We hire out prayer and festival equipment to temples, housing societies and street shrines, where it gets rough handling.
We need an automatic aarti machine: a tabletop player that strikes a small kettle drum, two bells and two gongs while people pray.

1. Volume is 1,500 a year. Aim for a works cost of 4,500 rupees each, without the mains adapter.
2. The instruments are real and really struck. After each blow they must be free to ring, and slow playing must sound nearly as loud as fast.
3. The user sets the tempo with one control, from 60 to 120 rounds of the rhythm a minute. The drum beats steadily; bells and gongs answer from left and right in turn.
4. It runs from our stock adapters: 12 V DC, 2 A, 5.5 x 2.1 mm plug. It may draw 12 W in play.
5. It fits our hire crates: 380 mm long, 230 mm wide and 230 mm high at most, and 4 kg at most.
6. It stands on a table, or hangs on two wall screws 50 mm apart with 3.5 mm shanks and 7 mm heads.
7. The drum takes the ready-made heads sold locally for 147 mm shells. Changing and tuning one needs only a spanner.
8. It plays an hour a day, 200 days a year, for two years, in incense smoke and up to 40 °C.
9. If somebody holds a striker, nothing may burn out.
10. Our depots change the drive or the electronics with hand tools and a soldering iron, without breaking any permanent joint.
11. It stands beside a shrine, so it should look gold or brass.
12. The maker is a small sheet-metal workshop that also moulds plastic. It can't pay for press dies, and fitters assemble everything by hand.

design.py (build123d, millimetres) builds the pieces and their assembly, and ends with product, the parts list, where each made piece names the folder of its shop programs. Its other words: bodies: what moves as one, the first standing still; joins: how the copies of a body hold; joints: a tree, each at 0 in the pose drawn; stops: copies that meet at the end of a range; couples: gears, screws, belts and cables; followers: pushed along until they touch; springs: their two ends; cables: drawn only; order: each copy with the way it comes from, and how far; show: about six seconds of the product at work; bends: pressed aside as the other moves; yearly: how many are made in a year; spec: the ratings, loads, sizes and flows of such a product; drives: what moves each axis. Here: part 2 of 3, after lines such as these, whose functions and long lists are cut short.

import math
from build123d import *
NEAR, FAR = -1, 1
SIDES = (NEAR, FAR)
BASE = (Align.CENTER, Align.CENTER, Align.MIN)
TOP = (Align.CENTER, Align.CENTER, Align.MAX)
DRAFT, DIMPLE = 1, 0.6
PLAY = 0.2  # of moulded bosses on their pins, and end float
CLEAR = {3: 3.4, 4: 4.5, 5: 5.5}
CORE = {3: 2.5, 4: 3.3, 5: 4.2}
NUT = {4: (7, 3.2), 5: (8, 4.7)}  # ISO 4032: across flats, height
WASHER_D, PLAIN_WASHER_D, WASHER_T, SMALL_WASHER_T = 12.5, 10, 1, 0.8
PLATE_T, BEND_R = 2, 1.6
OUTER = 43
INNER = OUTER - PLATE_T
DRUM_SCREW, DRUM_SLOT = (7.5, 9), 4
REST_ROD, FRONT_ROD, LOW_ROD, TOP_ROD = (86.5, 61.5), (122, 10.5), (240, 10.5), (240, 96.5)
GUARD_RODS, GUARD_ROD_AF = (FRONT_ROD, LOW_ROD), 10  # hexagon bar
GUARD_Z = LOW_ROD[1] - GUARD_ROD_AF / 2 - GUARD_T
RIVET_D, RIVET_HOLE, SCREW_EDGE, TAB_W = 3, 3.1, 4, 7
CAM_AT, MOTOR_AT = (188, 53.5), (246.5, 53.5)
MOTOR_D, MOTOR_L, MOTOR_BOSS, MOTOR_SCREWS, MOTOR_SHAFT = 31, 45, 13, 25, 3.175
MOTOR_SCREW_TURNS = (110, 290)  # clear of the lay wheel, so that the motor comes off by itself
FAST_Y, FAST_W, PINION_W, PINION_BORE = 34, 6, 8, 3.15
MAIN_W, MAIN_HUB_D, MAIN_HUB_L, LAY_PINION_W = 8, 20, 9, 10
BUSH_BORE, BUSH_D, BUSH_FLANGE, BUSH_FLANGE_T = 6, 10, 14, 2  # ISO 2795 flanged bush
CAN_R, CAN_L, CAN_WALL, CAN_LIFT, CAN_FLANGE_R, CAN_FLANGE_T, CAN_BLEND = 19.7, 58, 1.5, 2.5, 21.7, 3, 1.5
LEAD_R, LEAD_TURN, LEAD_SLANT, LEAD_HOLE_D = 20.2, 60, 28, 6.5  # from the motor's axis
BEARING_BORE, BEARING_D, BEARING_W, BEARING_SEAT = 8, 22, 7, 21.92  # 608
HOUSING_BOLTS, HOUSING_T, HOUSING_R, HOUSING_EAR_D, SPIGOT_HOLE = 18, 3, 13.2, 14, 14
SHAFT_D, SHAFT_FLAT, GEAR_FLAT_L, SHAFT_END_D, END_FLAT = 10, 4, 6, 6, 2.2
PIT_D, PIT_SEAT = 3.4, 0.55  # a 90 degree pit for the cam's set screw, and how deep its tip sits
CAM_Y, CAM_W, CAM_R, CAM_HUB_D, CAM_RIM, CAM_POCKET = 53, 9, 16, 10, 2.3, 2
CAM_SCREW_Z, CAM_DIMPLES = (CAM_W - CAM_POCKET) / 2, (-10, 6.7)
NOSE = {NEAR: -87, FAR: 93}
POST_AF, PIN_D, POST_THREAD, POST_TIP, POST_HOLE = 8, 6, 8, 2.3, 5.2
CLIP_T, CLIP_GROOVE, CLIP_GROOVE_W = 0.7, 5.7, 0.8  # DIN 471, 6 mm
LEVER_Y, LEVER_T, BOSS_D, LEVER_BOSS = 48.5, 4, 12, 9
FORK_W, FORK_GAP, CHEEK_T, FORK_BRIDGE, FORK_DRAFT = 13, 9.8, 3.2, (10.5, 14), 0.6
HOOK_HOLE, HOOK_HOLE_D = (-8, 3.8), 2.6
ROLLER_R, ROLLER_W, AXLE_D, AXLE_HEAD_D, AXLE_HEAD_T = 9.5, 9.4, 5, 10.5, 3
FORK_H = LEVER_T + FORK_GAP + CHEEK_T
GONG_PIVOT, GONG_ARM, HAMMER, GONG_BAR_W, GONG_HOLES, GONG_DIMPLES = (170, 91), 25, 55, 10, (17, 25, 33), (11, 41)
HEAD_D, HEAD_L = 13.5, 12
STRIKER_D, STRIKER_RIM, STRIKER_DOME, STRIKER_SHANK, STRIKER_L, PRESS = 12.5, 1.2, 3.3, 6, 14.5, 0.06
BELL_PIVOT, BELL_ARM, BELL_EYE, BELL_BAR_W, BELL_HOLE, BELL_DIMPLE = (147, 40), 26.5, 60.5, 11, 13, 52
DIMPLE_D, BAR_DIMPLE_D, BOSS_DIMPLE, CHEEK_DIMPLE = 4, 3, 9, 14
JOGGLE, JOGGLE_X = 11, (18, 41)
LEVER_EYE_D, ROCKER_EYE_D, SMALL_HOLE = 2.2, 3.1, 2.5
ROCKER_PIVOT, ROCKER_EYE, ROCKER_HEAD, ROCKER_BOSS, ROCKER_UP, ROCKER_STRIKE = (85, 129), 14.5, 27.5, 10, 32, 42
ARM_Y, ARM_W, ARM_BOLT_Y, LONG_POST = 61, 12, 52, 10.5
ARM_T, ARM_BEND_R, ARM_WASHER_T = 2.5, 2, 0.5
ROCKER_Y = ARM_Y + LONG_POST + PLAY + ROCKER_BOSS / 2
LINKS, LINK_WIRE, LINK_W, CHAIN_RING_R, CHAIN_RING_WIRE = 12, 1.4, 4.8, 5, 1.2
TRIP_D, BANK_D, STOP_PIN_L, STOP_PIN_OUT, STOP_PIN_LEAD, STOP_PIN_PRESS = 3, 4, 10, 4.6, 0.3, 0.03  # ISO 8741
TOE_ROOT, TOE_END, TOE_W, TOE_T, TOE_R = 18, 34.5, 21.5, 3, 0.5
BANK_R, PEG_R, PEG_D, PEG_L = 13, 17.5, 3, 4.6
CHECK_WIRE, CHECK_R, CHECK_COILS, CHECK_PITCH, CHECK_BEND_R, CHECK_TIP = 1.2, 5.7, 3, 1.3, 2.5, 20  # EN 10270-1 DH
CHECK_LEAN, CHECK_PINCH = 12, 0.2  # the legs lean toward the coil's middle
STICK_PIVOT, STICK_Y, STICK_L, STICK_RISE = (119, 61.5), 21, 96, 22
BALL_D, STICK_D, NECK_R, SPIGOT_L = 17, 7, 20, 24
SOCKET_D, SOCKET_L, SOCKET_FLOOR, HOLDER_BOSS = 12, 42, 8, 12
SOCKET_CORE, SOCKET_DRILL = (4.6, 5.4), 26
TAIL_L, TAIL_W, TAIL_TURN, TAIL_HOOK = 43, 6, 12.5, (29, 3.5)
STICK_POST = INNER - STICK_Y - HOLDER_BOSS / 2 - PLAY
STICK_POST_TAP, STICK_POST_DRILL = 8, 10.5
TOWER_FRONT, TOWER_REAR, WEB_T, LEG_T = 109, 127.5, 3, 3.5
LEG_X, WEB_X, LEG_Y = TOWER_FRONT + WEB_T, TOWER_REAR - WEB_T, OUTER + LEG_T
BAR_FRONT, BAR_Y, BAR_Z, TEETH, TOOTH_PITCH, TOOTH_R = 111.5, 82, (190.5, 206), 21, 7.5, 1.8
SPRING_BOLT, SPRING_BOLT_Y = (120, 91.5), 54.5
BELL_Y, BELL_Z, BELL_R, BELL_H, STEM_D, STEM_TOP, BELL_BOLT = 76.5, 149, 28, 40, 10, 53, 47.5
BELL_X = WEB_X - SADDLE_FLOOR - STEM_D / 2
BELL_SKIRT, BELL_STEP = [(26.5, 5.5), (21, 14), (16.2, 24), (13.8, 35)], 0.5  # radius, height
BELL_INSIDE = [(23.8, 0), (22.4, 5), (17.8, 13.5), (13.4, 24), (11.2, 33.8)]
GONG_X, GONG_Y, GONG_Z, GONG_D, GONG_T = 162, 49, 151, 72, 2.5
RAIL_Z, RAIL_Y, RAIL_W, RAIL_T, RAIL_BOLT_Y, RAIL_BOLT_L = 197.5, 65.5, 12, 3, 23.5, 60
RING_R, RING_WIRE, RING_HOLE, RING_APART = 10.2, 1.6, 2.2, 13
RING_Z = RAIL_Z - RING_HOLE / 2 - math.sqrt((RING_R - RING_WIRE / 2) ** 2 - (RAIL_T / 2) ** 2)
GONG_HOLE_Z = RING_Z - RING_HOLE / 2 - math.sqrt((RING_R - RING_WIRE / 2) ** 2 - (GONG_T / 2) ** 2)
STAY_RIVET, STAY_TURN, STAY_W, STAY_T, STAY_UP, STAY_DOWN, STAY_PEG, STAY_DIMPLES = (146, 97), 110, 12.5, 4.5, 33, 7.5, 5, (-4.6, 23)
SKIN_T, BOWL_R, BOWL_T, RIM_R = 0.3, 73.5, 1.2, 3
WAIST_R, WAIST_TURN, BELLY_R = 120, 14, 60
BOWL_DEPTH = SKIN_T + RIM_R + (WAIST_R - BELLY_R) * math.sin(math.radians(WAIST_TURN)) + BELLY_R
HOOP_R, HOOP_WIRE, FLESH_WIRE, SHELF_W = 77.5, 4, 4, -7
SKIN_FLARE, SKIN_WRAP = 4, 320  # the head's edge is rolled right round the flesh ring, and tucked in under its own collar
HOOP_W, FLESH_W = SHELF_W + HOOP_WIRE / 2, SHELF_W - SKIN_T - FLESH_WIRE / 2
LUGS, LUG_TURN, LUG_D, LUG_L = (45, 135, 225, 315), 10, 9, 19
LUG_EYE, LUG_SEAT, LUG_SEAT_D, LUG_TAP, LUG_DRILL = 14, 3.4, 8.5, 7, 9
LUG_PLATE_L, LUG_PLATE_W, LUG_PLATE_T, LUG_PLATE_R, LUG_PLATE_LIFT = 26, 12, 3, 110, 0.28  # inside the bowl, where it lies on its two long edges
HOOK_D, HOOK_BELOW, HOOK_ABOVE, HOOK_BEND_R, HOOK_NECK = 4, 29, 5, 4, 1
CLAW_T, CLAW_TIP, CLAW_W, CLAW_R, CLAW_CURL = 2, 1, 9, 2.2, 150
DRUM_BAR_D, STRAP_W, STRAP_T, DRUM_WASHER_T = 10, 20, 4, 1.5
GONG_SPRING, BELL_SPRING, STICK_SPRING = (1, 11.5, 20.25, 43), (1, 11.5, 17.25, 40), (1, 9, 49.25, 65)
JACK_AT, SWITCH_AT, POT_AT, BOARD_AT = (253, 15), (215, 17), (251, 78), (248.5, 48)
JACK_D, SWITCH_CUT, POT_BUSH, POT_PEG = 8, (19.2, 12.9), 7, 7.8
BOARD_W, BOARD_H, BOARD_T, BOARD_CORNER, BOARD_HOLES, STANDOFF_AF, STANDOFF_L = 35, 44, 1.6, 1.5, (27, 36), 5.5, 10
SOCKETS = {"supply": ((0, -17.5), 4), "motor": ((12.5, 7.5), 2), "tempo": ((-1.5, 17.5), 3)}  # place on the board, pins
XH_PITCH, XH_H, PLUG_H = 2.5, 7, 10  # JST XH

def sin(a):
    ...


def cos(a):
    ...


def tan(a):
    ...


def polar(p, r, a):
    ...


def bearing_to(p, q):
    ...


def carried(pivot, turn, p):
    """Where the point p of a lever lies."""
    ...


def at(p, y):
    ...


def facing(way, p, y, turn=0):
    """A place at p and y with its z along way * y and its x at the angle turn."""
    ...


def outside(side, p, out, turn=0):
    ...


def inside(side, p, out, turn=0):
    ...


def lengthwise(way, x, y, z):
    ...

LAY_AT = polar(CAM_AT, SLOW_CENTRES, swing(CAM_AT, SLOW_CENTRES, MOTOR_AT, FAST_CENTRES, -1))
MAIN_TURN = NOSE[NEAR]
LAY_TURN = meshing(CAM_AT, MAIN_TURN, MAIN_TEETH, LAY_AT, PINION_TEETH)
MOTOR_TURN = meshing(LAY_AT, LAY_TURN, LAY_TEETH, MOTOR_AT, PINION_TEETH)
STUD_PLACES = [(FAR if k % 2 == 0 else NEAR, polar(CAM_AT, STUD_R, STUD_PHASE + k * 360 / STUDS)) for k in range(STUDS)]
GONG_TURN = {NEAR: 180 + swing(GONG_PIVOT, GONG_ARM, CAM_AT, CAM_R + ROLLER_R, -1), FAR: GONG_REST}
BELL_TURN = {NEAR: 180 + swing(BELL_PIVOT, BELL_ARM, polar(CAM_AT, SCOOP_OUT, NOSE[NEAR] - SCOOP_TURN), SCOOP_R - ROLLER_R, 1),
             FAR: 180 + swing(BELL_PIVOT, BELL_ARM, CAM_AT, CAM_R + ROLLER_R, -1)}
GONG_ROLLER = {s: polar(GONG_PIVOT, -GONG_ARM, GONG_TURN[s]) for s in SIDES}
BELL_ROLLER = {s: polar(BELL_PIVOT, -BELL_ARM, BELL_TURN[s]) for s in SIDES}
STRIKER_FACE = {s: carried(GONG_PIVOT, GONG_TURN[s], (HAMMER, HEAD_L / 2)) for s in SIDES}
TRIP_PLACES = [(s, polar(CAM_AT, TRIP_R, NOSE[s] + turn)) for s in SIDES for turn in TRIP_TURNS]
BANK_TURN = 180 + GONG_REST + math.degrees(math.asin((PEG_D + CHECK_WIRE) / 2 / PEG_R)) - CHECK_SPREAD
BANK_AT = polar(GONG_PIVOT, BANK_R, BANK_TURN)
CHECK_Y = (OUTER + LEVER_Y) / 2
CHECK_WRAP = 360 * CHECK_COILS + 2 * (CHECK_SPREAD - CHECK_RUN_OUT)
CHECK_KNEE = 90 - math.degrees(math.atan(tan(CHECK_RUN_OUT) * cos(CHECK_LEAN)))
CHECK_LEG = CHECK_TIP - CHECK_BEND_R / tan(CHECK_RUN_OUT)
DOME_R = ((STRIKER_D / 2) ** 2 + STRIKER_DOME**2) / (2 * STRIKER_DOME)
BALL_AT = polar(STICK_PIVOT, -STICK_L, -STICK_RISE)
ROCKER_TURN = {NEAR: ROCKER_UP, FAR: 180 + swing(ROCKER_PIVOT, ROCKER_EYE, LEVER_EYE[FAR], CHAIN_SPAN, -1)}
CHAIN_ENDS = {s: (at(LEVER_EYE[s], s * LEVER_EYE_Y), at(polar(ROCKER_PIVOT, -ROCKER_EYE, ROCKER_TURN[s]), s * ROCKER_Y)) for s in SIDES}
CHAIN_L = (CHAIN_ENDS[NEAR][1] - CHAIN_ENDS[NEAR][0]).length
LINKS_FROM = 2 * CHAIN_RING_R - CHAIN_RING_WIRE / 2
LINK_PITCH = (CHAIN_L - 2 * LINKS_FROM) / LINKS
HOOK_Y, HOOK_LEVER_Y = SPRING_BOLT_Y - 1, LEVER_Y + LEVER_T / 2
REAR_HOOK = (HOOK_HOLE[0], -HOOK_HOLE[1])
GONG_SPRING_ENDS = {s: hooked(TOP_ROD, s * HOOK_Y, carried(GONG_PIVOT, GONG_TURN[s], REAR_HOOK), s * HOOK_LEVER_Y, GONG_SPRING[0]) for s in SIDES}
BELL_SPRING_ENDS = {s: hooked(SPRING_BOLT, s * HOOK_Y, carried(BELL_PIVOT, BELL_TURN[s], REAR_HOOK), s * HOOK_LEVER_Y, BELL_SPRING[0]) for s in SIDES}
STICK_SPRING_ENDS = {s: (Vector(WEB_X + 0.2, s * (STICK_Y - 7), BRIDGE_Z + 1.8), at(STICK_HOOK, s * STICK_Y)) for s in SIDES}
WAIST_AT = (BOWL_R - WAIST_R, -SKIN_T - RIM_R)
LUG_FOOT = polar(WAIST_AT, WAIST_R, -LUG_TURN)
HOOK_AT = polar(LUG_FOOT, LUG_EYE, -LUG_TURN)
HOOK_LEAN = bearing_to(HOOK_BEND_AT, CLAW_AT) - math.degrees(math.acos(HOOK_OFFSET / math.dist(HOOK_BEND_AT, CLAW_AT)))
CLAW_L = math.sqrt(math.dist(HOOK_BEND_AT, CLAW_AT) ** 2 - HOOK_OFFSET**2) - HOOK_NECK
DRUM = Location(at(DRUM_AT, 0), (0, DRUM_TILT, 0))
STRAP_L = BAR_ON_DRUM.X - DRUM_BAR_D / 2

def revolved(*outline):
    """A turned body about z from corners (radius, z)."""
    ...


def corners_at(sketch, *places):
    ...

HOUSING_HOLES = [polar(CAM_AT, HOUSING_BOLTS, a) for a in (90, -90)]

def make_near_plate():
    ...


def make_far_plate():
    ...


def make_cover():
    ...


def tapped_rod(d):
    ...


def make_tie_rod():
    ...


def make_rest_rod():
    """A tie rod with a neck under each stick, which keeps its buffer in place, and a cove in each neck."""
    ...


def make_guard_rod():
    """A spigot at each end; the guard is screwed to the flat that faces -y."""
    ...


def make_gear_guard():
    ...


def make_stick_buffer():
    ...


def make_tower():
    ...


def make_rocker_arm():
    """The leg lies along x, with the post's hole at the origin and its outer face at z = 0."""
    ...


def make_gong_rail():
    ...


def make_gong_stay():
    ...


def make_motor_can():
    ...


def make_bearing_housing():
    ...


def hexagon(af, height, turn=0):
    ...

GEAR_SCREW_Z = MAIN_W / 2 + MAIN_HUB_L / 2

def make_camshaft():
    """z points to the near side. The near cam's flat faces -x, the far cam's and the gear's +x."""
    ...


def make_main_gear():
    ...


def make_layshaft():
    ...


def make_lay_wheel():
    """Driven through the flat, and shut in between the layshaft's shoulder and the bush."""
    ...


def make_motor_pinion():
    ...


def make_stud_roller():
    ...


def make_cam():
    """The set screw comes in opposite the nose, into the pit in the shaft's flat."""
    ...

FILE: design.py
def post_pin(hex_l, boss):
    """Corners (radius, z) of a post's pin with its circlip groove, from the hexagon outward."""
    groove = hex_l + boss + 2 * PLAY
    end = groove + POST_TIP
    return [(PIN_D / 2, hex_l), (PIN_D / 2, groove), (CLIP_GROOVE / 2, groove), (CLIP_GROOVE / 2, groove + CLIP_GROOVE_W),
            (PIN_D / 2, groove + CLIP_GROOVE_W), (PIN_D / 2, end - 0.5), (PIN_D / 2 - 0.5, end), (0, end)]


POST_STUD = [(0, -POST_THREAD), (2, -POST_THREAD), (2.5, 0.5 - POST_THREAD), (2.5, -2), (2, -1.5), (2, 0)]  # M5 with its relief
PILOT_STUD = [*POST_STUD[:3], (2.5, 0)]  # M5 whose plain neck centres it in the side plate
SHORT_POST = LEVER_Y - OUTER - PLAY


def post(hex_l, boss, stud):
    with BuildPart() as body:
        add(hexagon(POST_AF, hex_l))
        add(revolved((0, hex_l), *post_pin(hex_l, boss)))
        if stud:
            add(revolved(*stud, (0, 0)))
        else:
            Cylinder(5 / 2, STICK_POST_TAP, align=BASE, mode=Mode.SUBTRACT)
            Cylinder(CORE[5] / 2, STICK_POST_DRILL, align=BASE, mode=Mode.SUBTRACT)
    return body.part


def make_short_post():
    return post(SHORT_POST, LEVER_BOSS, PILOT_STUD)


def make_long_post():
    return post(LONG_POST, ROCKER_BOSS, POST_STUD)


def make_stick_post():
    return post(STICK_POST, HOLDER_BOSS, None)


def fork(arm):
    """The pivot boss of a cam lever, with the roller's fork toward -x."""
    near, far = FORK_BRIDGE
    with BuildPart() as body:
        with BuildSketch(Plane.XY.offset(LEVER_T / 2)):
            with Locations((-arm / 2, 0)):
                SlotCenterToCenter(arm, FORK_W)
        extrude(amount=LEVER_T / 2, both=True, taper=DRAFT)
        with BuildSketch(Plane.XY.offset(LEVER_T)):
            Circle(BOSS_D / 2)
            Rectangle(near + 1, 1.8, align=(Align.MAX, Align.CENTER))
        extrude(amount=LEVER_BOSS - LEVER_T, taper=DRAFT)
        with BuildSketch(Plane.XY.offset(LEVER_T)):
            with Locations((-near, 0)):
                Rectangle(far - near, FORK_W - 0.2, align=(Align.MAX, Align.CENTER))
        extrude(amount=FORK_GAP + CHEEK_T, taper=DRAFT)
        cheek = FORK_W - 1
        with BuildSketch(Plane.XY.offset(LEVER_T + FORK_GAP)):
            with Locations((-arm, 0)):
                Circle(cheek / 2)
                Rectangle(arm - near - 1, cheek, align=(Align.MIN, Align.CENTER))
        extrude(amount=CHEEK_T, taper=DRAFT)
        with BuildSketch(Plane.XZ):
            spread = arm * tan(FORK_DRAFT)
            Polygon((-far, LEVER_T), (-far, LEVER_T + FORK_GAP), (-far - arm, LEVER_T + FORK_GAP + spread), (-far - arm, LEVER_T - spread), align=None)
        extrude(amount=FORK_W, both=True, mode=Mode.SUBTRACT)
        with Locations((-CHEEK_DIMPLE, 0, FORK_H)):
            Hole(DIMPLE_D / 2, DIMPLE)
    return body.part


def lever_holes(arm):
    with BuildSketch() as holes:
        Circle((PIN_D + PLAY) / 2)
        with Locations((-arm, 0)):
            Circle((AXLE_D + PLAY) / 2)
        with Locations(HOOK_HOLE, REAR_HOOK):
            Circle(HOOK_HOLE_D / 2)
    return holes.sketch


def striker_boss():
    """Lies along y, and takes a striker from either end."""
    with BuildPart() as boss:
        Cylinder(HEAD_D / 2, HEAD_L, rotation=(90, 0, 0))
        fillet(boss.edges().filter_by(GeomType.CIRCLE), 1)
    return boss.part


def striker_bore():
    r, end = STRIKER_SHANK / 2, HEAD_L / 2
    return revolved((0, -end), (r + 0.4, -end), (r, 0.4 - end), (r, end - 0.4), (r + 0.4, end), (0, end)).rotate(Axis.X, 90)


def make_gong_lever():
    with BuildPart() as lever:
        add(fork(GONG_ARM))
        # The toe, with a corner for either side of the machine, and the peg
        with BuildSketch(Plane.XY.offset(LEVER_T / 2)) as toe:
            half = [(-TOE_ROOT, FORK_W / 2 - PLAY), (-TOE_END, TOE_W / 2)]
            Polygon(*half, *[(x, -y) for x, y in reversed(half)], align=None)
            fillet(toe.vertices().group_by(Axis.X)[0], TOE_R)
        extrude(amount=TOE_T - LEVER_T / 2, taper=DRAFT)
        extrude(toe.sketch, -LEVER_T / 2, taper=DRAFT)
        with Locations((-PEG_R, 0)):
            Cone(PEG_D / 2 - PEG_L / 2 * tan(DRAFT), PEG_D / 2 + PEG_L / 2 * tan(DRAFT), PEG_L, align=TOP)
        with BuildSketch(Plane.YZ):
            with Locations((0, LEVER_T / 2)):
                RectangleRounded(GONG_BAR_W, LEVER_T, 0.8)
        extrude(amount=HAMMER)
        with Locations((HAMMER, 0, LEVER_T / 2)):
            add(striker_boss())
            add(striker_bore(), mode=Mode.SUBTRACT)
        extrude(lever_holes(GONG_ARM), FORK_H, mode=Mode.SUBTRACT)
        with Locations(*[(x, 0) for x in GONG_HOLES]):
            Hole(SMALL_HOLE / 2)
        with Locations(*[(x, 0, LEVER_T) for x in GONG_DIMPLES]):
            Hole(BAR_DIMPLE_D / 2, DIMPLE)
    return lever.part


def chain_eye(d):
    """A hole that widens to both faces, so that a ring can lean in it."""
    return revolved((0, -LEVER_T / 2), (d / 2 + 0.4, -LEVER_T / 2), (d / 2, 0), (d / 2 + 0.4, LEVER_T / 2), (0, LEVER_T / 2))


def bell_joggle(offset):
    """The inner face of the bell lever's bar, raised by offset, as (x, z)."""
    lean = offset * tan(bearing_to((JOGGLE_X[0], 0), (JOGGLE_X[1], JOGGLE)) / 2)
    return [(0, offset), (JOGGLE_X[0] - lean, offset), (JOGGLE_X[1] - lean, JOGGLE + offset), (2 * BELL_EYE, JOGGLE + offset)]


def make_bell_lever():
    with BuildPart() as lever:
        with BuildSketch(Plane.XZ):
            Polygon(*bell_joggle(0), *reversed(bell_joggle(LEVER_T)), align=None)
        extrude(amount=BELL_BAR_W, both=True)
        with BuildSketch():
            with Locations((BELL_EYE / 2, 0)):
                SlotCenterToCenter(BELL_EYE, BELL_BAR_W)
        extrude(amount=FORK_H, mode=Mode.INTERSECT)
        add(fork(BELL_ARM))
        extrude(lever_holes(BELL_ARM), FORK_H, mode=Mode.SUBTRACT)
        with Locations((BELL_HOLE, 0)):
            Hole(SMALL_HOLE / 2)
        with Locations((BELL_DIMPLE, 0, JOGGLE + LEVER_T)):
            Hole(DIMPLE_D / 2, DIMPLE)
        with Locations((BOSS_DIMPLE, 0, LEVER_T)):
            Hole(BAR_DIMPLE_D / 2, DIMPLE)
        with Locations((BELL_EYE, 0, JOGGLE + LEVER_T / 2)):
            add(chain_eye(LEVER_EYE_D), mode=Mode.SUBTRACT)
    return lever.part


def pivot_boss(d, length):
    """A boss drafted both ways from its middle."""
    end = d / 2 - length / 2 * tan(DRAFT)
    return revolved((0, -length / 2), (end, -length / 2), (d / 2, 0), (end, length / 2), (0, length / 2))


def make_bell_rocker():
    with BuildPart() as rocker:
        with BuildSketch():
            with Locations(((ROCKER_HEAD - ROCKER_EYE) / 2, 0)):
                SlotCenterToCenter(ROCKER_HEAD + ROCKER_EYE, BELL_BAR_W)
            with GridLocations(0, BELL_BAR_W + 8, 1, 2), Locations((ROCKER_HEAD / 2, 0)):
                Circle(5.5, mode=Mode.SUBTRACT)
        extrude(amount=LEVER_T / 2, both=True)
        add(pivot_boss(BOSS_D, ROCKER_BOSS))
        with Locations((ROCKER_HEAD, 0)):
            add(striker_boss())
            add(striker_bore(), mode=Mode.SUBTRACT)
        Hole((PIN_D + PLAY) / 2)
        with Locations((-ROCKER_EYE, 0)):
            add(chain_eye(ROCKER_EYE_D), mode=Mode.SUBTRACT)
    return rocker.part


STRIKER_GROOVE = HEAD_L + PLAY


def make_striker():
    """A domed button, with a knurled shank that is pressed into its boss, and a circlip behind it."""
    shank, top = (STRIKER_SHANK + PRESS) / 2, STRIKER_RIM + STRIKER_DOME
    with BuildPart() as striker:
        with BuildSketch(Plane.XZ):
            with BuildLine():
                Polyline((0, top), (0, -STRIKER_L), (shank - 0.6, -STRIKER_L), (shank, 0.6 - STRIKER_L), (shank, 0), (STRIKER_D / 2, 0), (STRIKER_D / 2, STRIKER_RIM))
                RadiusArc((STRIKER_D / 2, STRIKER_RIM), (0, top), -DOME_R)
            make_face()
        revolve(axis=Axis.Z)
        with Locations((0, 0, -STRIKER_GROOVE - CLIP_GROOVE_W)):
            add(annulus(CLIP_GROOVE, STRIKER_D, CLIP_GROOVE_W), mode=Mode.SUBTRACT)
    return striker.part


def make_cam_roller():
    web = 1.6
    with BuildPart() as roller:
        add(pivot_boss(2 * ROLLER_R, ROLLER_W))
        for way in (1, -1):
            add(revolved((4.9, way * web), (ROLLER_R - 2.5, way * web), (ROLLER_R - 2.3, way * ROLLER_W / 2), (4.7, way * ROLLER_W / 2)), mode=Mode.SUBTRACT)
        Hole((AXLE_D + PLAY) / 2)
    return roller.part


AXLE_GROOVE = FORK_H + PLAY
AXLE_OUTLINE = [(0, -AXLE_GROOVE - 2), (AXLE_D / 2 - 0.4, -AXLE_GROOVE - 2), (AXLE_D / 2, -AXLE_GROOVE - 1.6), (AXLE_D / 2, -AXLE_GROOVE - 0.8), (2, -AXLE_GROOVE - 0.8),  # groove for DIN 6799, 4 mm
                (2, -AXLE_GROOVE), (AXLE_D / 2, -AXLE_GROOVE), (AXLE_D / 2, 0), (AXLE_HEAD_D / 2, 0), (AXLE_HEAD_D / 2, AXLE_HEAD_T - 0.6), (AXLE_HEAD_D / 2 - 0.6, AXLE_HEAD_T), (0, AXLE_HEAD_T)]


def make_roller_pin():
    return revolved(*AXLE_OUTLINE)


def stick_holder_moulding():
    """The stick lies along -x, the tail rises from +x. The socket leaves the mould tapered."""
    with BuildPart() as holder:
        add(pivot_boss(BOSS_D + 1, HOLDER_BOSS))
        with BuildSketch():
            with Locations(Rot(0, 0, TAIL_TURN)):
                Polygon((0, -TAIL_W), (TAIL_L, -TAIL_W / 2), (TAIL_L, TAIL_W / 2), (0, TAIL_W / 2), align=None)
                with Locations((TAIL_L, 0)):
                    Circle(TAIL_W / 2)
            with Locations(carried((0, 0), TAIL_TURN, TAIL_HOOK)):
                Circle(3.2)
                Circle(HOOK_HOLE_D / 2 + 0.1, mode=Mode.SUBTRACT)
        extrude(amount=LEVER_T / 2, both=True)
        with BuildSketch() as socket:
            Polygon((-4, 0), (-4, 4.5), (-SOCKET_FLOOR, SOCKET_D / 2), (-SOCKET_L, SOCKET_D / 2), (-SOCKET_L, 0), align=None)
            fillet(corners_at(socket, (-SOCKET_L, SOCKET_D / 2)), 2)
        revolve(axis=Axis.X)
        with Locations(lengthwise(-1, -SOCKET_FLOOR, 0, 0)):
            Cone(SOCKET_CORE[0] / 2, SOCKET_CORE[1] / 2, SOCKET_L - SOCKET_FLOOR, align=BASE, mode=Mode.SUBTRACT)
        Hole((PIN_D + PLAY) / 2)
    return holder.part


def make_stick_holder():
    with BuildPart() as holder:
        add(stick_holder_moulding())
        with Locations(lengthwise(1, -SOCKET_L, 0, 0)):
            Cylinder(STRIKER_SHANK / 2, SOCKET_DRILL, align=BASE, mode=Mode.SUBTRACT)
    return holder.part


# The neck is an arc that touches both the ball and the shank; z = 0 is the ball's centre
NECK_AT = (STICK_D / 2 + NECK_R, -math.sqrt((BALL_D / 2 + NECK_R) ** 2 - (STICK_D / 2 + NECK_R) ** 2))
NECK_ON_BALL = polar((0, 0), BALL_D / 2, bearing_to((0, 0), NECK_AT))
STICK_SHOULDER = SOCKET_L - STICK_L


def make_drumstick():
    spigot, end = (STRIKER_SHANK + PRESS) / 2, STICK_SHOULDER - SPIGOT_L
    with BuildPart() as stick:
        with BuildSketch(Plane.XZ):
            with BuildLine():
                Polyline((0, BALL_D / 2), (0, end), (spigot - 0.6, end), (spigot, end + 0.6), (spigot, STICK_SHOULDER), (STICK_D / 2, STICK_SHOULDER), (STICK_D / 2, NECK_AT[1]))
                RadiusArc((STICK_D / 2, NECK_AT[1]), NECK_ON_BALL, NECK_R)
                ThreePointArc(NECK_ON_BALL, (BALL_D / 2, 0), (0, BALL_D / 2))
            make_face()
        revolve(axis=Axis.Z)
    return stick.part


def spring(spec, ends):
    wire, outer = spec[:2]
    r, length = (outer - wire) / 2, fitted(ends)
    with BuildPart() as hook:
        with BuildSketch(Plane.XY.offset(r)):
            with Locations((r, 0)):
                Circle(wire / 2)
        revolve(axis=Axis((0, 0, r), (0, 1, 0)), revolution_arc=265)
        with Locations((-wire, 0, 2 * r)):
            Box(r + wire, wire * 1.1, wire * 1.1, align=(Align.MIN, Align.CENTER, Align.CENTER))
        split(bisect_by=Plane.XY)
    with BuildPart() as coil:
        with Locations((0, 0, length / 2)):
            Cylinder(outer / 2, length - 4 * r + wire)
            Hole(outer / 2 - wire)
        with Locations(Location(), Plane((0, 0, length), x_dir=(0, 1, 0), z_dir=(0, 0, -1))):
            add(hook.part)
    return coil.part


def fitted(ends):
    return round((ends[1] - ends[0]).length, 1)


def make_near_gong_spring():
    return spring(GONG_SPRING, GONG_SPRING_ENDS[NEAR])


def make_far_gong_spring():
    return spring(GONG_SPRING, GONG_SPRING_ENDS[FAR])


def check_path():
    """The check spring's wire: a right-handed coil about z, and a leg from each end of it, either side of +x."""
    rise = CHECK_PITCH * CHECK_WRAP / 360
    coil = Helix(CHECK_PITCH, rise, CHECK_R, center=(0, 0, -rise / 2), mode=Mode.PRIVATE).rotate(Axis.Z, 180 * CHECK_COILS - CHECK_WRAP / 2)
    with BuildLine() as path:
        add(coil)
        for end, hand in ((coil @ 0, -1), (coil @ 1, 1)):
            way = Vector(-end.Y, end.X).normalized() * hand
            out = Vector(end.X, end.Y).normalized().rotate(Axis((0, 0, 0), way), CHECK_LEAN)
            knee = TangentArc(end, end + (way * sin(CHECK_KNEE) + out * (1 - cos(CHECK_KNEE))) * CHECK_BEND_R, tangent=way)
            Line(knee @ 1, knee @ 1 + (knee % 1) * CHECK_LEG)
    return path.wire()


def make_check_spring():
    path = check_path()
    with BuildPart() as check:
        with BuildSketch(path ^ 0):
            Circle(CHECK_WIRE / 2)
        sweep(path=path)
    return check.part


def make_near_bell_spring():
    return spring(BELL_SPRING, BELL_SPRING_ENDS[NEAR])


def make_far_bell_spring():
    return spring(BELL_SPRING, BELL_SPRING_ENDS[FAR])


def make_stick_spring():
    return spring(STICK_SPRING, STICK_SPRING_ENDS[NEAR])


# ---------------------------------------------------------------- instruments

LIP_H, CROWN_R = 4, 8.5


def bell_outside():
    """The turned skin from the mouth up to the stem's top."""
    low, a, b, high = BELL_SKIRT
    with BuildLine() as skin:
        Line((BELL_INSIDE[0][0], 0), (BELL_R - 1, 0))
        Line((BELL_R - 1, 0), (BELL_R, 1))
        Line((BELL_R, 1), (BELL_R, LIP_H - 1))
        bead = RadiusArc((BELL_R, LIP_H - 1), (low[0] + BELL_STEP, low[1]), -3.5)
        Line(bead @ 1, low)
        ThreePointArc(low, a, b)
        RadiusArc(b, high, 60)
        RadiusArc(high, (CROWN_R, BELL_H - 0.6), -5.5)
        Polyline((CROWN_R, BELL_H - 0.6), (STEM_D / 2, BELL_H), (STEM_D / 2, STEM_TOP - 0.5), (STEM_D / 2 - 0.5, STEM_TOP), (0, STEM_TOP))
    return skin.line


def bell_inside():
    mouth, bow, a, b, high = BELL_INSIDE
    roof = BELL_H - 3.5
    with BuildLine() as skin:
        Line(mouth, bow)
        ThreePointArc(bow, a, b)
        Line(b, high)
        RadiusArc(high, (CROWN_R, roof), -3.2)
        Line((CROWN_R, roof), (0, roof))
    return skin.line


def make_bell():
    with BuildPart() as bell:
        with BuildSketch(Plane.XZ):
            with BuildLine():
                add(bell_outside())
                add(bell_inside())
                Line((0, BELL_H - 3.5), (0, STEM_TOP))
            make_face()
        revolve(axis=Axis.Z)
        with Locations((0, 0, BELL_BOLT)):
            Cylinder(CLEAR[4] / 2, 2 * STEM_D, rotation=(0, 90, 0), mode=Mode.SUBTRACT)
    return bell.part


def make_gong():
    with BuildPart() as gong:
        Cylinder(GONG_D / 2, GONG_T, align=BASE)
        with Locations(*[(GONG_HOLE_Z - GONG_Z, way * RING_APART) for way in (1, -1)]):
            Hole(RING_HOLE / 2)
    return gong.part


def wire_ring(r, wire, arc=360):
    with BuildPart() as ring:
        with BuildSketch(Plane.XZ):
            with Locations((r, 0)):
                Circle(wire / 2)
        revolve(axis=Axis.Z, revolution_arc=arc)
    return ring.part


def make_gong_ring():
    return wire_ring(RING_R, RING_WIRE)


def make_hoop_half():
    """The tension hoop is butt welded from two halves."""
    return wire_ring(HOOP_R, HOOP_WIRE, 180)


def bowl_arcs(less):
    """The bowl's section from the rim down, less inside the outer face: arcs of (centre, radius, from, to)."""
    return [((BOWL_R - RIM_R, WAIST_AT[1]), RIM_R - less, 80, 0), (WAIST_AT, WAIST_R - less, 0, -WAIST_TURN),
            (polar(WAIST_AT, WAIST_R - BELLY_R, -WAIST_TURN), BELLY_R - less, -WAIST_TURN, -90)]


def make_bowl():
    with BuildPart() as bowl:
        with BuildSketch(Plane.XZ):
            with BuildLine():
                ends = []
                for less in (0, BOWL_T):
                    arcs = [CenterArc(centre, r, start, end - start) for centre, r, start, end in bowl_arcs(less)]
                    ends.append((arcs[0] @ 0, Line(arcs[-1] @ 1, (CLEAR[5] / 2, less - BOWL_DEPTH)) @ 1))
                for outer, inner in zip(*ends):
                    Line(outer, inner)
            make_face()
        revolve(axis=Axis.Z)
        with Locations(*[lug_place(a) for a in LUGS]):
            Cylinder(CLEAR[4] / 2, 4, mode=Mode.SUBTRACT)
    return bowl.part


def lug_place(turn):
    """On the bowl's skin, with z outward and x toward the head."""
    return Rot(0, 0, turn) * Plane(at(LUG_FOOT, 0), x_dir=(sin(LUG_TURN), 0, cos(LUG_TURN)), z_dir=(cos(LUG_TURN), 0, -sin(LUG_TURN))).location


def make_lug():
    with BuildPart() as lug:
        Cylinder(LUG_D / 2, LUG_L, align=BASE)
        chamfer(lug.edges().sort_by(Axis.Z)[-1], 0.5)
        Cylinder(4 / 2, LUG_TAP, align=BASE, mode=Mode.SUBTRACT)
        Cylinder(CORE[4] / 2, LUG_DRILL, align=BASE, mode=Mode.SUBTRACT)
        with Locations(Location((0, 0, LUG_EYE), (0, LUG_TURN - 90, 0))):
            Cylinder(CLEAR[4] / 2, 2 * LUG_D, mode=Mode.SUBTRACT)
            with Locations((0, 0, LUG_SEAT)):
                Cylinder(LUG_SEAT_D / 2, LUG_D, align=BASE, mode=Mode.SUBTRACT)  # the nut's seat
    return lug.part


def make_lug_plate():
    """Rolled to the bowl's waist; it spreads the lug's tilt along the shell. The origin lies on its outer face."""
    half = math.degrees(LUG_PLATE_L / 2 / LUG_PLATE_R)
    with BuildPart() as plate:
        with BuildSketch(Plane.YZ):
            Rectangle(LUG_PLATE_W, LUG_PLATE_T, align=(Align.CENTER, Align.MAX))
        revolve(axis=Axis((0, 0, -LUG_PLATE_R), (0, 1, 0)), revolution_arc=half)
        mirror(about=Plane.YZ)
        Hole(CLEAR[4] / 2)
    return plate.part


def make_drum_bar():
    return tapped_rod(DRUM_BAR_D)

def make_drum_strap():
    with BuildPart() as strap:
        with BuildSketch():
            Circle(STRAP_W / 2)
            Rectangle(STRAP_L, STRAP_W, align=(Align.MIN, Align.CENTER))
            Circle(CLEAR[5] / 2, mode=Mode.SUBTRACT)
        extrude(amount=STRAP_T)
    return strap.part


def make_speed_board():
    with BuildPart() as board:
        with BuildSketch():
            RectangleRounded(BOARD_W, BOARD_H, BOARD_CORNER)
            with GridLocations(*BOARD_HOLES, 2, 2):
                Circle(3.2 / 2, mode=Mode.SUBTRACT)
        extrude(amount=BOARD_T)
    return board.part


# ---------------------------------------------------------------- bought parts

def hex_head(af, height):
    with BuildPart() as head:
        add(hexagon(af, height))
        edge = af / 15
        add(revolved((0, 0), (af / 2, 0), (af * 0.6, edge), (af * 0.6, height - edge), (af / 2, height), (0, height)), mode=Mode.INTERSECT)
    return head.part


def shank(d, length):
    return revolved((0, -length), (d * 0.38, -length), (d / 2, d * 0.12 - length), (d / 2, 0), (0, 0))


def hex_bolt(d, length):
    with BuildPart() as bolt:
        add(hex_head(NUT[d][0], 0.7 * d))
        add(shank(d, length))
    return bolt.part


def hex_nut(d, af, height):
    with BuildPart() as nut:
        add(hex_head(af, height))
        Hole(d / 2)
    return nut.part


def lock_nut():
    """ISO 7040, M5"""
    af, height = NUT[5]
    with BuildPart() as nut:
        add(hex_head(af, height))
        add(revolved((0, height), (3.75, height), (3.2, height + 1.5), (0, height + 1.5)))
        Hole(5 / 2)
    return nut.part


def socket_screw(d, length):
    head, key = {3: (5.5, 2.5), 5: (8.5, 4)}[d]
    with BuildPart() as screw:
        add(revolved((0, 0), (head / 2, 0), (head / 2, 0.9 * d), (head / 2 - 0.1 * d, d), (0, d)))
        add(shank(d, length))
        with Locations((0, 0, d / 2)):
            add(hexagon(key, d), mode=Mode.SUBTRACT)
    return screw.part


def pan_screw(length):
    d, head, height = 4, 8, 3.1
    with BuildPart() as screw:
        add(revolved((0, 0), (head / 2, 0), (head / 2, height * 0.45), (head * 0.3, height), (0, height)))
        add(shank(d, length))
        with Locations((0, 0, height)):
            for turn in (0, 90):
                Box(d, d / 5, height / 2, rotation=(0, 0, turn), align=TOP, mode=Mode.SUBTRACT)
    return screw.part


def set_screw(d, length):
    with BuildPart() as screw:
        add(shank(d, length))
        with Locations((0, 0, -2)):
            add(hexagon(d / 2, 2), mode=Mode.SUBTRACT)
    return screw.part


def annulus(bore, d, height):
    return revolved((bore / 2, 0), (d / 2, 0), (d / 2, height), (bore / 2, height))


def blind_rivet(grip):
    r = RIVET_D / 2
    return revolved((0.8, 1), (2, 1), (3, 0.4), (3, 0), (r, 0), (r, -grip), (2.1, -grip), (2.1, -grip - 1.2), (r, -grip - 2.2), (0.8, -grip - 2.2))


def grooved_pin(d):
    """ISO 8741; z = 0 is the face that it is driven into."""
    r, ridge, foot, middle = d / 2, (d + STOP_PIN_PRESS) / 2, STOP_PIN_OUT - STOP_PIN_L, STOP_PIN_OUT - STOP_PIN_L / 2
    return revolved((0, foot), (r - STOP_PIN_LEAD, foot), (ridge, foot + STOP_PIN_LEAD), (ridge, middle), (r, middle), (r, STOP_PIN_OUT - STOP_PIN_LEAD), (r - STOP_PIN_LEAD, STOP_PIN_OUT), (0, STOP_PIN_OUT))


def circlip():
    with BuildPart() as clip:
        with BuildSketch():
            with Locations((-0.3, 0)):
                Circle(3.9)
            with Locations((4.1, 1.75), (4.1, -1.75)):
                RectangleRounded(3, 2.7, 0.8)
                Circle(0.6, mode=Mode.SUBTRACT)
            Circle(CLIP_GROOVE / 2, mode=Mode.SUBTRACT)
            Rectangle(6, 0.8, align=(Align.MIN, Align.CENTER), mode=Mode.SUBTRACT)
        extrude(amount=CLIP_T)
    return clip.part


def e_clip():
    with BuildPart() as clip:
        add(annulus(4, 9, 0.7))
        Box(5, 3.3, 2, align=(Align.MIN, Align.CENTER, Align.CENTER), mode=Mode.SUBTRACT)
    return clip.part


def skin_line(more):
    """The head's section, more above its underside: over the bowl's rim, down, out, and round the flesh ring."""
    flare, fold = SKIN_FLARE, 1.3
    rim, ring = (BOWL_R - RIM_R, WAIST_AT[1]), (HOOP_R, FLESH_W)
    leave = polar(rim, RIM_R, flare)
    fold_w = SHELF_W - SKIN_T + fold
    hollow = polar((leave[0] + (leave[1] - fold_w + fold * sin(flare)) * tan(flare), fold_w - fold * sin(flare)), fold, flare)
    with BuildLine() as line:
        over = CenterArc(rim, RIM_R + more, 90, flare - 90)
        under = CenterArc(hollow, fold - more, 180 + flare, 90 - flare)
        roll = CenterArc(ring, FLESH_WIRE / 2 + more, 90, -SKIN_WRAP)
        Line((0, more - SKIN_T), over @ 0)
        Line(over @ 1, under @ 0)
        Line(under @ 1, roll @ 0)
    return line.line


def drum_head():
    with BuildPart() as head:
        with BuildSketch(Plane.XZ):
            with BuildLine():
                for more in (0, SKIN_T):
                    add(skin_line(more))
                Line((0, -SKIN_T), (0, 0))
                Line(*[polar((HOOP_R, FLESH_W), FLESH_WIRE / 2 + more, 90 - SKIN_WRAP) for more in (0, SKIN_T)])
            make_face()
        revolve(axis=Axis.Z)
    return head.part


def drum_hook():
    """One piece of M4 rod, its end forged flat and curled over the hoop; the origin lies in the lug's eye."""
    with BuildPart() as claw:
        Cone(HOOK_D / 2, math.hypot(CLAW_W, CLAW_T) / 2 + 0.1, CLAW_L, align=BASE)
        with BuildSketch(Plane.XZ):
            Polygon((-HOOK_D / 2 - 0.1, 0), (HOOK_D / 2 + 0.1, 0), (CLAW_T / 2, CLAW_L), (-CLAW_T / 2, CLAW_L), align=None)
        extrude(amount=CLAW_W, both=True, mode=Mode.INTERSECT)
        centre = (-CLAW_R - CLAW_T / 2, CLAW_L)
        with BuildSketch(Plane.XZ):
            with BuildLine():
                inner = CenterArc(centre, CLAW_R, 0, CLAW_CURL)
                outer = TangentArc((CLAW_T / 2, CLAW_L), polar(centre, CLAW_R + CLAW_TIP, CLAW_CURL), tangent=(0, 1))
                Line(inner @ 0, outer @ 0)
                Line(inner @ 1, outer @ 1)
            make_face()
        extrude(amount=CLAW_W / 2, both=True)
    with BuildPart() as hook:
        with BuildLine(Plane.XZ):
            Line((0, -HOOK_BELOW), (0, HOOK_ABOVE))
            knee = CenterArc((-HOOK_BEND_R, HOOK_ABOVE), HOOK_BEND_R, 0, HOOK_LEAN)
            PolarLine(knee @ 1, HOOK_NECK, HOOK_LEAN + 90)
        with BuildSketch(Plane.XY.offset(-HOOK_BELOW)):
            Circle(HOOK_D / 2)
        sweep()
        with Locations(Location(at(carried((-HOOK_BEND_R, HOOK_ABOVE), HOOK_LEAN, (HOOK_BEND_R, HOOK_NECK)), 0), (0, -HOOK_LEAN, 0))):
            add(claw.part)
    return hook.part


def spacer():
    with BuildPart() as body:
        add(hexagon(STANDOFF_AF, STANDOFF_L))
        Hole(3 / 2)
    return body.part


def chain_link():
    """A curb link along z, twisted a quarter turn from end to end and welded at one side; its pitch runs from z = 0."""
    half, butt, points = (LINK_PITCH + LINK_WIRE) / 2 + 0.02, 2, []
    for k in range(17):
        a = 90 + butt + k * (360 - 2 * butt) / 16
        across, along = LINK_W / 2 * math.copysign(abs(sin(a)) ** 0.8, sin(a)), half * cos(a)
        twist = 45 * sin(90 * along / half)
        points.append((across * cos(twist), across * sin(twist), LINK_PITCH / 2 + along))
    with BuildPart() as link:
        with BuildLine() as bent:
            Spline(*points)
        with BuildSketch(bent.line ^ 0):
            Circle(LINK_WIRE / 2)
        sweep()
        with Locations((LINK_W / 2, 0, LINK_PITCH / 2)):
            Sphere(LINK_WIRE / 2 + 0.08)
    return link.part


MOTOR_TAPS = [polar((0, 0), MOTOR_SCREWS / 2, a) for a in MOTOR_SCREW_TURNS]


def motor_case():
    """z points outward from the face; two M3 holes, and two solder tags at the rear."""
    with BuildPart() as case:
        Cylinder(MOTOR_D / 2, MOTOR_L, align=BASE)
        chamfer(case.edges().filter_by(GeomType.CIRCLE), 0.6)
        Cylinder(MOTOR_BOSS / 2 - 0.02, PLATE_T, align=TOP)
        with Locations((0, 0, MOTOR_L)):
            Cylinder(4, 2, align=BASE)
            with GridLocations(0, 20, 1, 2):
                Box(2.8, 0.5, 4, align=BASE)
        with Locations(*MOTOR_TAPS):
            Cylinder(3 / 2, 5, align=BASE, mode=Mode.SUBTRACT)
        Cylinder(MOTOR_SHAFT / 2 + 0.03, 30, mode=Mode.SUBTRACT)
    return case.part


def motor_shaft():
    tip = FAST_Y - PINION_W / 2 - OUTER
    return revolved((0, tip), (MOTOR_SHAFT / 2 - 0.3, tip), (MOTOR_SHAFT / 2, tip + 0.3), (MOTOR_SHAFT / 2, 14.9), (0, 14.9))


def flanged_bush():
    seat = BUSH_D / 2 + 0.015
    return revolved((BUSH_BORE / 2, -PLATE_T), (seat - 0.3, -PLATE_T), (seat, 0.3 - PLATE_T), (seat, 0), (BUSH_FLANGE / 2, 0), (BUSH_FLANGE / 2, BUSH_FLANGE_T), (BUSH_BORE / 2, BUSH_FLANGE_T))


def grommet():
    neck = LEAD_HOLE_D / 2
    return revolved((2.2, 1), (4.5, 1), (4.5, 0), (neck, 0), (neck, -PLATE_T), (4.5, -PLATE_T), (4.5, -PLATE_T - 1), (2.2, -PLATE_T - 1))


def jack():
    with BuildPart() as socket:
        add(revolved((0, -13), (3.25, -13), (3.25, -8), (JACK_D / 2, -8), (JACK_D / 2, 0), (5, 0), (5, 2), (2.8, 2), (2.8, -7), (1, -7), (1, 1), (0, 1)))
    return socket.part


def rocker_switch():
    with BuildPart() as switch:
        Box(21, 15, 2, align=BASE)
        Box(19, 12.7, 11, align=TOP)
        with Locations((0, 0, -11)), GridLocations(7, 0, 2, 1):
            Box(0.8, 4.8, 6, align=TOP)
        with BuildSketch(Plane.XZ):
            Polygon((-8, 2), (8, 2), (8, 5), (0, 3.2), (-8, 3), align=None)
        extrude(amount=5, both=True)
    return switch.part


def pot_case():
    """z points outward from the inner face of the plate; three tags stand along +y."""
    with BuildPart() as case:
        Cylinder(8.5, 9, align=TOP)
        Cylinder(POT_BUSH / 2, 6.5, align=BASE)
        with Locations((POT_PEG - 0.3, 0)):
            Box(1, 2, PLATE_T - PLAY, align=BASE)
        with Locations((0, 7, -3)):
            Box(15, 5, 1.5, align=(Align.CENTER, Align.MIN, Align.CENTER))
            with GridLocations(5, 0, 3, 1):
                Box(1.5, 9, 0.5, align=(Align.CENTER, Align.MIN, Align.CENTER))
        Cylinder(2.53, 13, mode=Mode.SUBTRACT)
    return case.part


def pot_shaft():
    return revolved((0, -6.4), (2.5, -6.4), (2.5, 6.7), (3, 6.7), (3, 15), (0, 15))


def knob():
    with BuildPart() as body:
        add(revolved((6.3, 0), (7.5, 0), (7.5, 3), (6.3, 4), (5.8, 14), (0, 14), (0, 12), (2.97, 12), (2.97, 3.8), (5, 3.8)))
        with PolarLocations(6.5, 10), Locations((0, 0, 4.5)):
            Cylinder(0.8, 10, align=BASE, mode=Mode.SUBTRACT)
    return body.part


def xh_socket(pins):
    with BuildPart() as socket:
        Box(XH_PITCH * pins + 2.4, 5.75, XH_H, align=BASE)
        with Locations((0, 0, 2)):
            Box(XH_PITCH * pins + 0.9, 4.2, XH_H, align=BASE, mode=Mode.SUBTRACT)
            Box(1.5, 4, XH_H, align=(Align.CENTER, Align.MIN, Align.MIN), mode=Mode.SUBTRACT)
    return socket.part


def xh_plug(pins):
    with BuildPart() as plug:
        with Locations((0, 0, 2)):
            Box(XH_PITCH * pins + 0.85, 4.15, PLUG_H - 2, align=BASE)
            Box(1.3, 2.8, PLUG_H - 2, align=(Align.CENTER, Align.MIN, Align.MIN))
    return plug.part


# ---------------------------------------------------------------- places

def between(ends):
    """z from one end to the other, x square to it in the plane of the side plates."""
    line = ends[1] - ends[0]
    return Plane(ends[0], x_dir=line.cross(Vector(0, 1, 0)), z_dir=line).location


def striker_place(face, turn, y):
    return Plane(at(face, y), x_dir=(0, 1, 0), z_dir=(cos(turn), 0, sin(turn))).location


HOUSING_PLACES = [(s, p) for s in SIDES for p in HOUSING_HOLES]
LEVER_PIVOTS = [(s, p) for s in SIDES for p in (GONG_PIVOT, BELL_PIVOT)]
ROLLER_PLACES = [(s, rollers[s]) for s in SIDES for rollers in (GONG_ROLLER, BELL_ROLLER)]
HOOK_PLACES = [DRUM * Rot(0, 0, a) * Pos(at(HOOK_AT, 0)) for a in LUGS]
STICK_TURN = -STICK_RISE
STRIKER_PLACES = [*[striker_place(STRIKER_FACE[s], GONG_TURN[s] + 90, s * HOOK_LEVER_Y) for s in SIDES],
                  *[striker_place(carried(ROCKER_PIVOT, ROCKER_TURN[s], (ROCKER_HEAD, HEAD_L / 2)), ROCKER_TURN[s] + 90, s * ROCKER_Y) for s in SIDES]]
BOARD = facing(NEAR, BOARD_AT, INNER - STANDOFF_L)
SOCKET_PLACES = {name: BOARD * Location((*place, BOARD_T), 90 * (name == "motor")) for name, (place, _) in SOCKETS.items()}
EAR_Y = OUTER + CAN_FLANGE_T
# Washers under the frame's bolts: side, place, the face they lie on
WASHERS = [*[(s, p, OUTER) for s, p in HOUSING_PLACES], *[(s, p, LEG_Y) for s in SIDES for p in (STICK_PIVOT, SPRING_BOLT)],
           (NEAR, LOW_ROD, EAR_Y), (NEAR, TOP_ROD, EAR_Y), (FAR, LOW_ROD, OUTER), (FAR, TOP_ROD, OUTER)]

if __name__ == "__main__":
    guard_rod, buffer, arm, stay, housing, cam = make_guard_rod(), make_stick_buffer(), make_rocker_arm(), make_gong_stay(), make_bearing_housing(), make_cam()
    short_post, long_post, stick_post, stud_roller = make_short_post(), make_long_post(), make_stick_post(), make_stud_roller()
    gong_lever, bell_lever, rocker, striker, roller, roller_pin = make_gong_lever(), make_bell_lever(), make_bell_rocker(), make_striker(), make_cam_roller(), make_roller_pin()
    holder, stick, stick_spring, bell, gong, gong_ring = make_stick_holder(), make_drumstick(), make_stick_spring(), make_bell(), make_gong(), make_gong_ring()
    lug, lug_plate, hook, hoop_half = make_lug(), make_lug_plate(), drum_hook(), make_hoop_half()
    bolt, spring_bolt, rail_bolt, arm_bolt, bell_bolt = hex_bolt(5, 12), hex_bolt(5, 20), hex_bolt(5, RAIL_BOLT_L), hex_bolt(4, 16), hex_bolt(4, 25)
    nut, small_nut, washer, small_washer = hex_nut(5, *NUT[5]), hex_nut(4, *NUT[4]), annulus(5.3, WASHER_D, WASHER_T), annulus(4.3, 9, SMALL_WASHER_T)
    lug_screw, small_screw, cam_screw, arm_washer = pan_screw(10), socket_screw(3, 6), set_screw(3, 12), annulus(4.3, 8, ARM_WASHER_T)
    stay_rivet, clip, eclip = blind_rivet(PLATE_T + STAY_T), circlip(), e_clip()
    outer_ring, inner_ring, bush, standoff = annulus(12.6, BEARING_D, BEARING_W), annulus(BEARING_BORE, 12.5, BEARING_W), flanged_bush(), spacer()
    link, chain_ring = chain_link(), wire_ring(CHAIN_RING_R, CHAIN_RING_WIRE)
    plain_washer, check_spring, trip_pin, banking_pin = annulus(5.3, PLAIN_WASHER_D, WASHER_T), make_check_spring(), grooved_pin(TRIP_D), grooved_pin(BANK_D)
    pot_place = outside(FAR, POT_AT, INNER, 180)

    assembly = Compound(children=[
        Location() * make_near_plate(),  # Near plate-1
        Location() * make_far_plate(),  # Far plate-1
        Location() * make_cover(),  # Cover-1
        Location() * make_tower(),  # Tower-1
        outside(NEAR, TOP_ROD, 0) * make_tie_rod(),  # Tie rod-1
        outside(NEAR, REST_ROD, 0) * make_rest_rod(),  # Rest rod-1
        *[outside(NEAR, p, 0) * guard_rod for p in GUARD_RODS],  # Guard rod
        Pos(0, 0, GUARD_Z) * make_gear_guard(),  # Gear guard-1
        *[Location((x, 0, GUARD_Z), (180, 0, 0)) * lug_screw for x, _ in GUARD_RODS],  # Guard screw
        *[outside(s, REST_ROD, STICK_Y) * buffer for s in SIDES],  # Stick buffer
        *[outside(s, ROCKER_PIVOT, ARM_Y) * arm for s in SIDES],  # Rocker arm
        lengthwise(1, GONG_X - RAIL_T / 2, 0, RAIL_Z) * make_gong_rail(),  # Gong rail-1
        *[outside(s, STAY_RIVET, OUTER, STAY_TURN) * stay for s in SIDES],  # Gong stay
        outside(NEAR, MOTOR_AT, OUTER) * make_motor_can(),  # Motor can-1

        outside(NEAR, MOTOR_AT, OUTER) * motor_case(),  # Motor-1
        outside(NEAR, MOTOR_AT, OUTER) * motor_shaft(),  # Motor shaft-1
        outside(NEAR, MOTOR_AT, FAST_Y, MOTOR_TURN) * make_motor_pinion(),  # Motor pinion-1
        outside(NEAR, LAY_AT, 0, LAY_TURN) * make_layshaft(),  # Layshaft-1
        outside(NEAR, LAY_AT, FAST_Y, LAY_TURN) * make_lay_wheel(),  # Lay wheel-1
        *[inside(s, LAY_AT, INNER) * bush for s in SIDES],  # Bush
        outside(NEAR, CAM_AT, 0, MAIN_TURN) * make_camshaft(),  # Camshaft-1
        outside(NEAR, CAM_AT, 0, MAIN_TURN) * make_main_gear(),  # Main gear-1
        outside(NEAR, CAM_AT, 0, MAIN_TURN) * lengthwise(1, SHAFT_FLAT + 6, 0, GEAR_SCREW_Z) * set_screw(4, 6),  # Gear set screw-1
        *[inside(s, CAM_AT, INNER, 90) * housing for s in SIDES],  # Bearing housing
        *[inside(s, CAM_AT, INNER - HOUSING_T) * outer_ring for s in SIDES],  # Bearing outer ring
        *[inside(s, CAM_AT, INNER - HOUSING_T) * inner_ring for s in SIDES],  # Bearing inner ring
        *[outside(s, CAM_AT, CAM_Y, NOSE[s]) * cam for s in SIDES],  # Cam
        *[outside(s, CAM_AT, CAM_Y, NOSE[s]) * lengthwise(-1, PIT_SEAT - END_FLAT - 12, 0, CAM_SCREW_Z) * cam_screw for s in SIDES],  # Cam set screw
        *[outside(s, ROCKER_PIVOT, ARM_Y) * long_post for s in SIDES],  # Long post
        *[outside(s, p, MAIN_W / 2) * long_post for s, p in STUD_PLACES],  # Long post
        *[outside(s, p, MAIN_W / 2 + LONG_POST + PLAY) * stud_roller for s, p in STUD_PLACES],  # Stud roller

        *[outside(s, p, OUTER) * short_post for s, p in LEVER_PIVOTS],  # Short post
        *[inside(s, p, CAM_Y) * trip_pin for s, p in TRIP_PLACES],  # Trip pin
        *[outside(s, BANK_AT, OUTER) * banking_pin for s in SIDES],  # Banking pin
        *[facing(NEAR, GONG_PIVOT, s * CHECK_Y, BANK_TURN) * check_spring for s in SIDES],  # Check spring
        *[outside(s, GONG_PIVOT, LEVER_Y, GONG_TURN[s]) * gong_lever for s in SIDES],  # Gong lever
        *[outside(s, BELL_PIVOT, LEVER_Y, BELL_TURN[s]) * bell_lever for s in SIDES],  # Bell lever
        *[outside(s, p, LEVER_Y + LEVER_T + FORK_GAP / 2) * roller for s, p in ROLLER_PLACES],  # Cam roller
        *[outside(s, p, LEVER_Y + FORK_H) * roller_pin for s, p in ROLLER_PLACES],  # Roller pin
        *[inside(s, p, LEVER_Y - PLAY - 0.05) * eclip for s, p in ROLLER_PLACES],  # E-clip
        *[facing(NEAR, ROCKER_PIVOT, s * ROCKER_Y, ROCKER_TURN[s]) * rocker for s in SIDES],  # Bell rocker
        *[place * striker for place in STRIKER_PLACES],  # Striker
        *[between(CHAIN_ENDS[s]) * Pos(0, 0, z) * Rot(0, 90, 0) * chain_ring for s in SIDES for z in (CHAIN_RING_R, CHAIN_L - CHAIN_RING_R)],  # Chain ring
        *[between(CHAIN_ENDS[s]) * Location((0, 0, LINKS_FROM + k * LINK_PITCH), 45 - k * 90 / (LINKS - 1)) * link for s in SIDES for k in range(LINKS)],  # Chain link
        *[inside(s, STICK_PIVOT, INNER) * stick_post for s in SIDES],  # Stick post
        *[facing(NEAR, STICK_PIVOT, s * STICK_Y, STICK_TURN) * holder for s in SIDES],  # Stick holder
        *[striker_place(BALL_AT, STICK_TURN + 180, s * STICK_Y) * stick for s in SIDES],  # Drumstick
        *[outside(s, p, LEVER_Y + LEVER_BOSS + PLAY + 0.05, -90) * clip for s, p in LEVER_PIVOTS],  # Circlip
        *[outside(s, ROCKER_PIVOT, ROCKER_Y + ROCKER_BOSS / 2 + PLAY + 0.05, -70) * clip for s in SIDES],  # Circlip
        *[inside(s, STICK_PIVOT, STICK_Y - HOLDER_BOSS / 2 - PLAY - 0.05, -90) * clip for s in SIDES],  # Circlip
        *[outside(s, p, MAIN_W / 2 + LONG_POST + ROCKER_BOSS + 2 * PLAY + 0.05, bearing_to(p, CAM_AT)) * clip for s, p in STUD_PLACES],  # Circlip
        *[place * Location((0, 0, -STRIKER_GROOVE - CLIP_T - 0.05), 90) * clip for place in STRIKER_PLACES],  # Circlip
        between(GONG_SPRING_ENDS[NEAR]) * make_near_gong_spring(),  # Near gong spring-1
        between(GONG_SPRING_ENDS[FAR]) * make_far_gong_spring(),  # Far gong spring-1
        between(BELL_SPRING_ENDS[NEAR]) * make_near_bell_spring(),  # Near bell spring-1
        between(BELL_SPRING_ENDS[FAR]) * make_far_bell_spring(),  # Far bell spring-1
        *[between(STICK_SPRING_ENDS[s]) * stick_spring for s in SIDES],  # Stick spring

        *[Pos(BELL_X, s * BELL_Y, BELL_Z) * bell for s in SIDES],  # Bell
        *[lengthwise(1, GONG_X - GONG_T / 2, s * GONG_Y, GONG_Z) * gong for s in SIDES],  # Gong
        *[facing(NEAR, (GONG_X, RING_Z), s * GONG_Y + way * RING_APART, 60) * gong_ring for s in SIDES for way in (-1, 1)],  # Gong ring
        DRUM * make_bowl(),  # Bowl-1
        DRUM * drum_head(),  # Drum head-1
        DRUM * Pos(0, 0, FLESH_W) * wire_ring(HOOP_R, FLESH_WIRE),  # Flesh ring-1
        *[DRUM * Location((0, 0, HOOP_W), turn) * hoop_half for turn in (0, 180)],  # Hoop half
        *[DRUM * lug_place(a) * lug for a in LUGS],  # Lug
        *[DRUM * lug_place(a) * Pos(0, 0, -BOWL_T - LUG_PLATE_LIFT) * lug_plate for a in LUGS],  # Lug plate
        *[DRUM * lug_place(a) * Location((0, 0, -BOWL_T - LUG_PLATE_LIFT - LUG_PLATE_T - 0.07), (180, 0, 0)) * lug_screw for a in LUGS],  # Lug screw
        *[place * hook for place in HOOK_PLACES],  # Drum hook
        *[place * Pos(0, 0, -LUG_SEAT - NUT[4][1]) * small_nut for place in HOOK_PLACES],  # M4 nut
        outside(NEAR, DRUM_SCREW, 0) * make_drum_bar(),  # Drum bar-1
        DRUM * Pos(0, 0, -BOWL_DEPTH - STRAP_T) * make_drum_strap(),  # Drum strap-1
        DRUM * Pos(0, 0, BOWL_T - BOWL_DEPTH) * annulus(5.3, STRAP_W, DRUM_WASHER_T),  # Bowl washer-1
        DRUM * Pos(0, 0, BOWL_T + DRUM_WASHER_T - BOWL_DEPTH) * hex_bolt(5, 16),  # Bowl bolt-1
        DRUM * Location((0, 0, -BOWL_DEPTH - STRAP_T), (180, 0, 0)) * lock_nut(),  # Bowl nut-1
        *[outside(s, DRUM_SCREW, OUTER + WASHER_T, 30) * bolt for s in SIDES],  # Drum screw

        *[outside(s, p, out) * washer for s, p, out in WASHERS],  # M5 washer
        *[lengthwise(1, TOWER_REAR, s * RAIL_BOLT_Y, RAIL_Z) * washer for s in SIDES],  # M5 washer
        *[lengthwise(-1, BAR_FRONT, s * RAIL_BOLT_Y, RAIL_Z) * washer for s in SIDES],  # M5 washer
        *[outside(s, p, out + WASHER_T, 30) * bolt for s, p, out in WASHERS if p not in (SPRING_BOLT, TOP_ROD)],  # Frame bolt
        *[outside(s, p, OUTER + WASHER_T, 30) * bolt for s in SIDES for p in (REST_ROD, FRONT_ROD)],  # Frame bolt
        *[outside(s, p, OUTER) * plain_washer for s in SIDES for p in (REST_ROD, FRONT_ROD)],  # Plain washer
        *[lengthwise(1, GONG_X + RAIL_T / 2, s * RAIL_BOLT_Y, RAIL_Z) * plain_washer for s in SIDES],  # Plain washer
        *[outside(s, DRUM_SCREW, OUTER) * plain_washer for s in SIDES],  # Plain washer
        *[outside(s, p, SPRING_BOLT_Y, 10) * spring_bolt for s in SIDES for p in (SPRING_BOLT, TOP_ROD)],  # Spring bolt
        *[lengthwise(-1, BAR_FRONT - WASHER_T, s * RAIL_BOLT_Y, RAIL_Z) * rail_bolt for s in SIDES],  # Rail bolt
        *[inside(s, p, INNER - HOUSING_T) * nut for s, p in HOUSING_PLACES],  # M5 nut
        *[inside(s, p, INNER) * nut for s, p in LEVER_PIVOTS],  # M5 nut
        *[inside(s, ROCKER_PIVOT, ARM_Y - ARM_T) * nut for s in SIDES],  # M5 nut
        *[inside(s, SPRING_BOLT, INNER) * nut for s in SIDES],  # M5 nut
        *[outside(s, p, out + WASHER_T) * nut for s, p, out in WASHERS if p in (SPRING_BOLT, TOP_ROD)],  # M5 nut
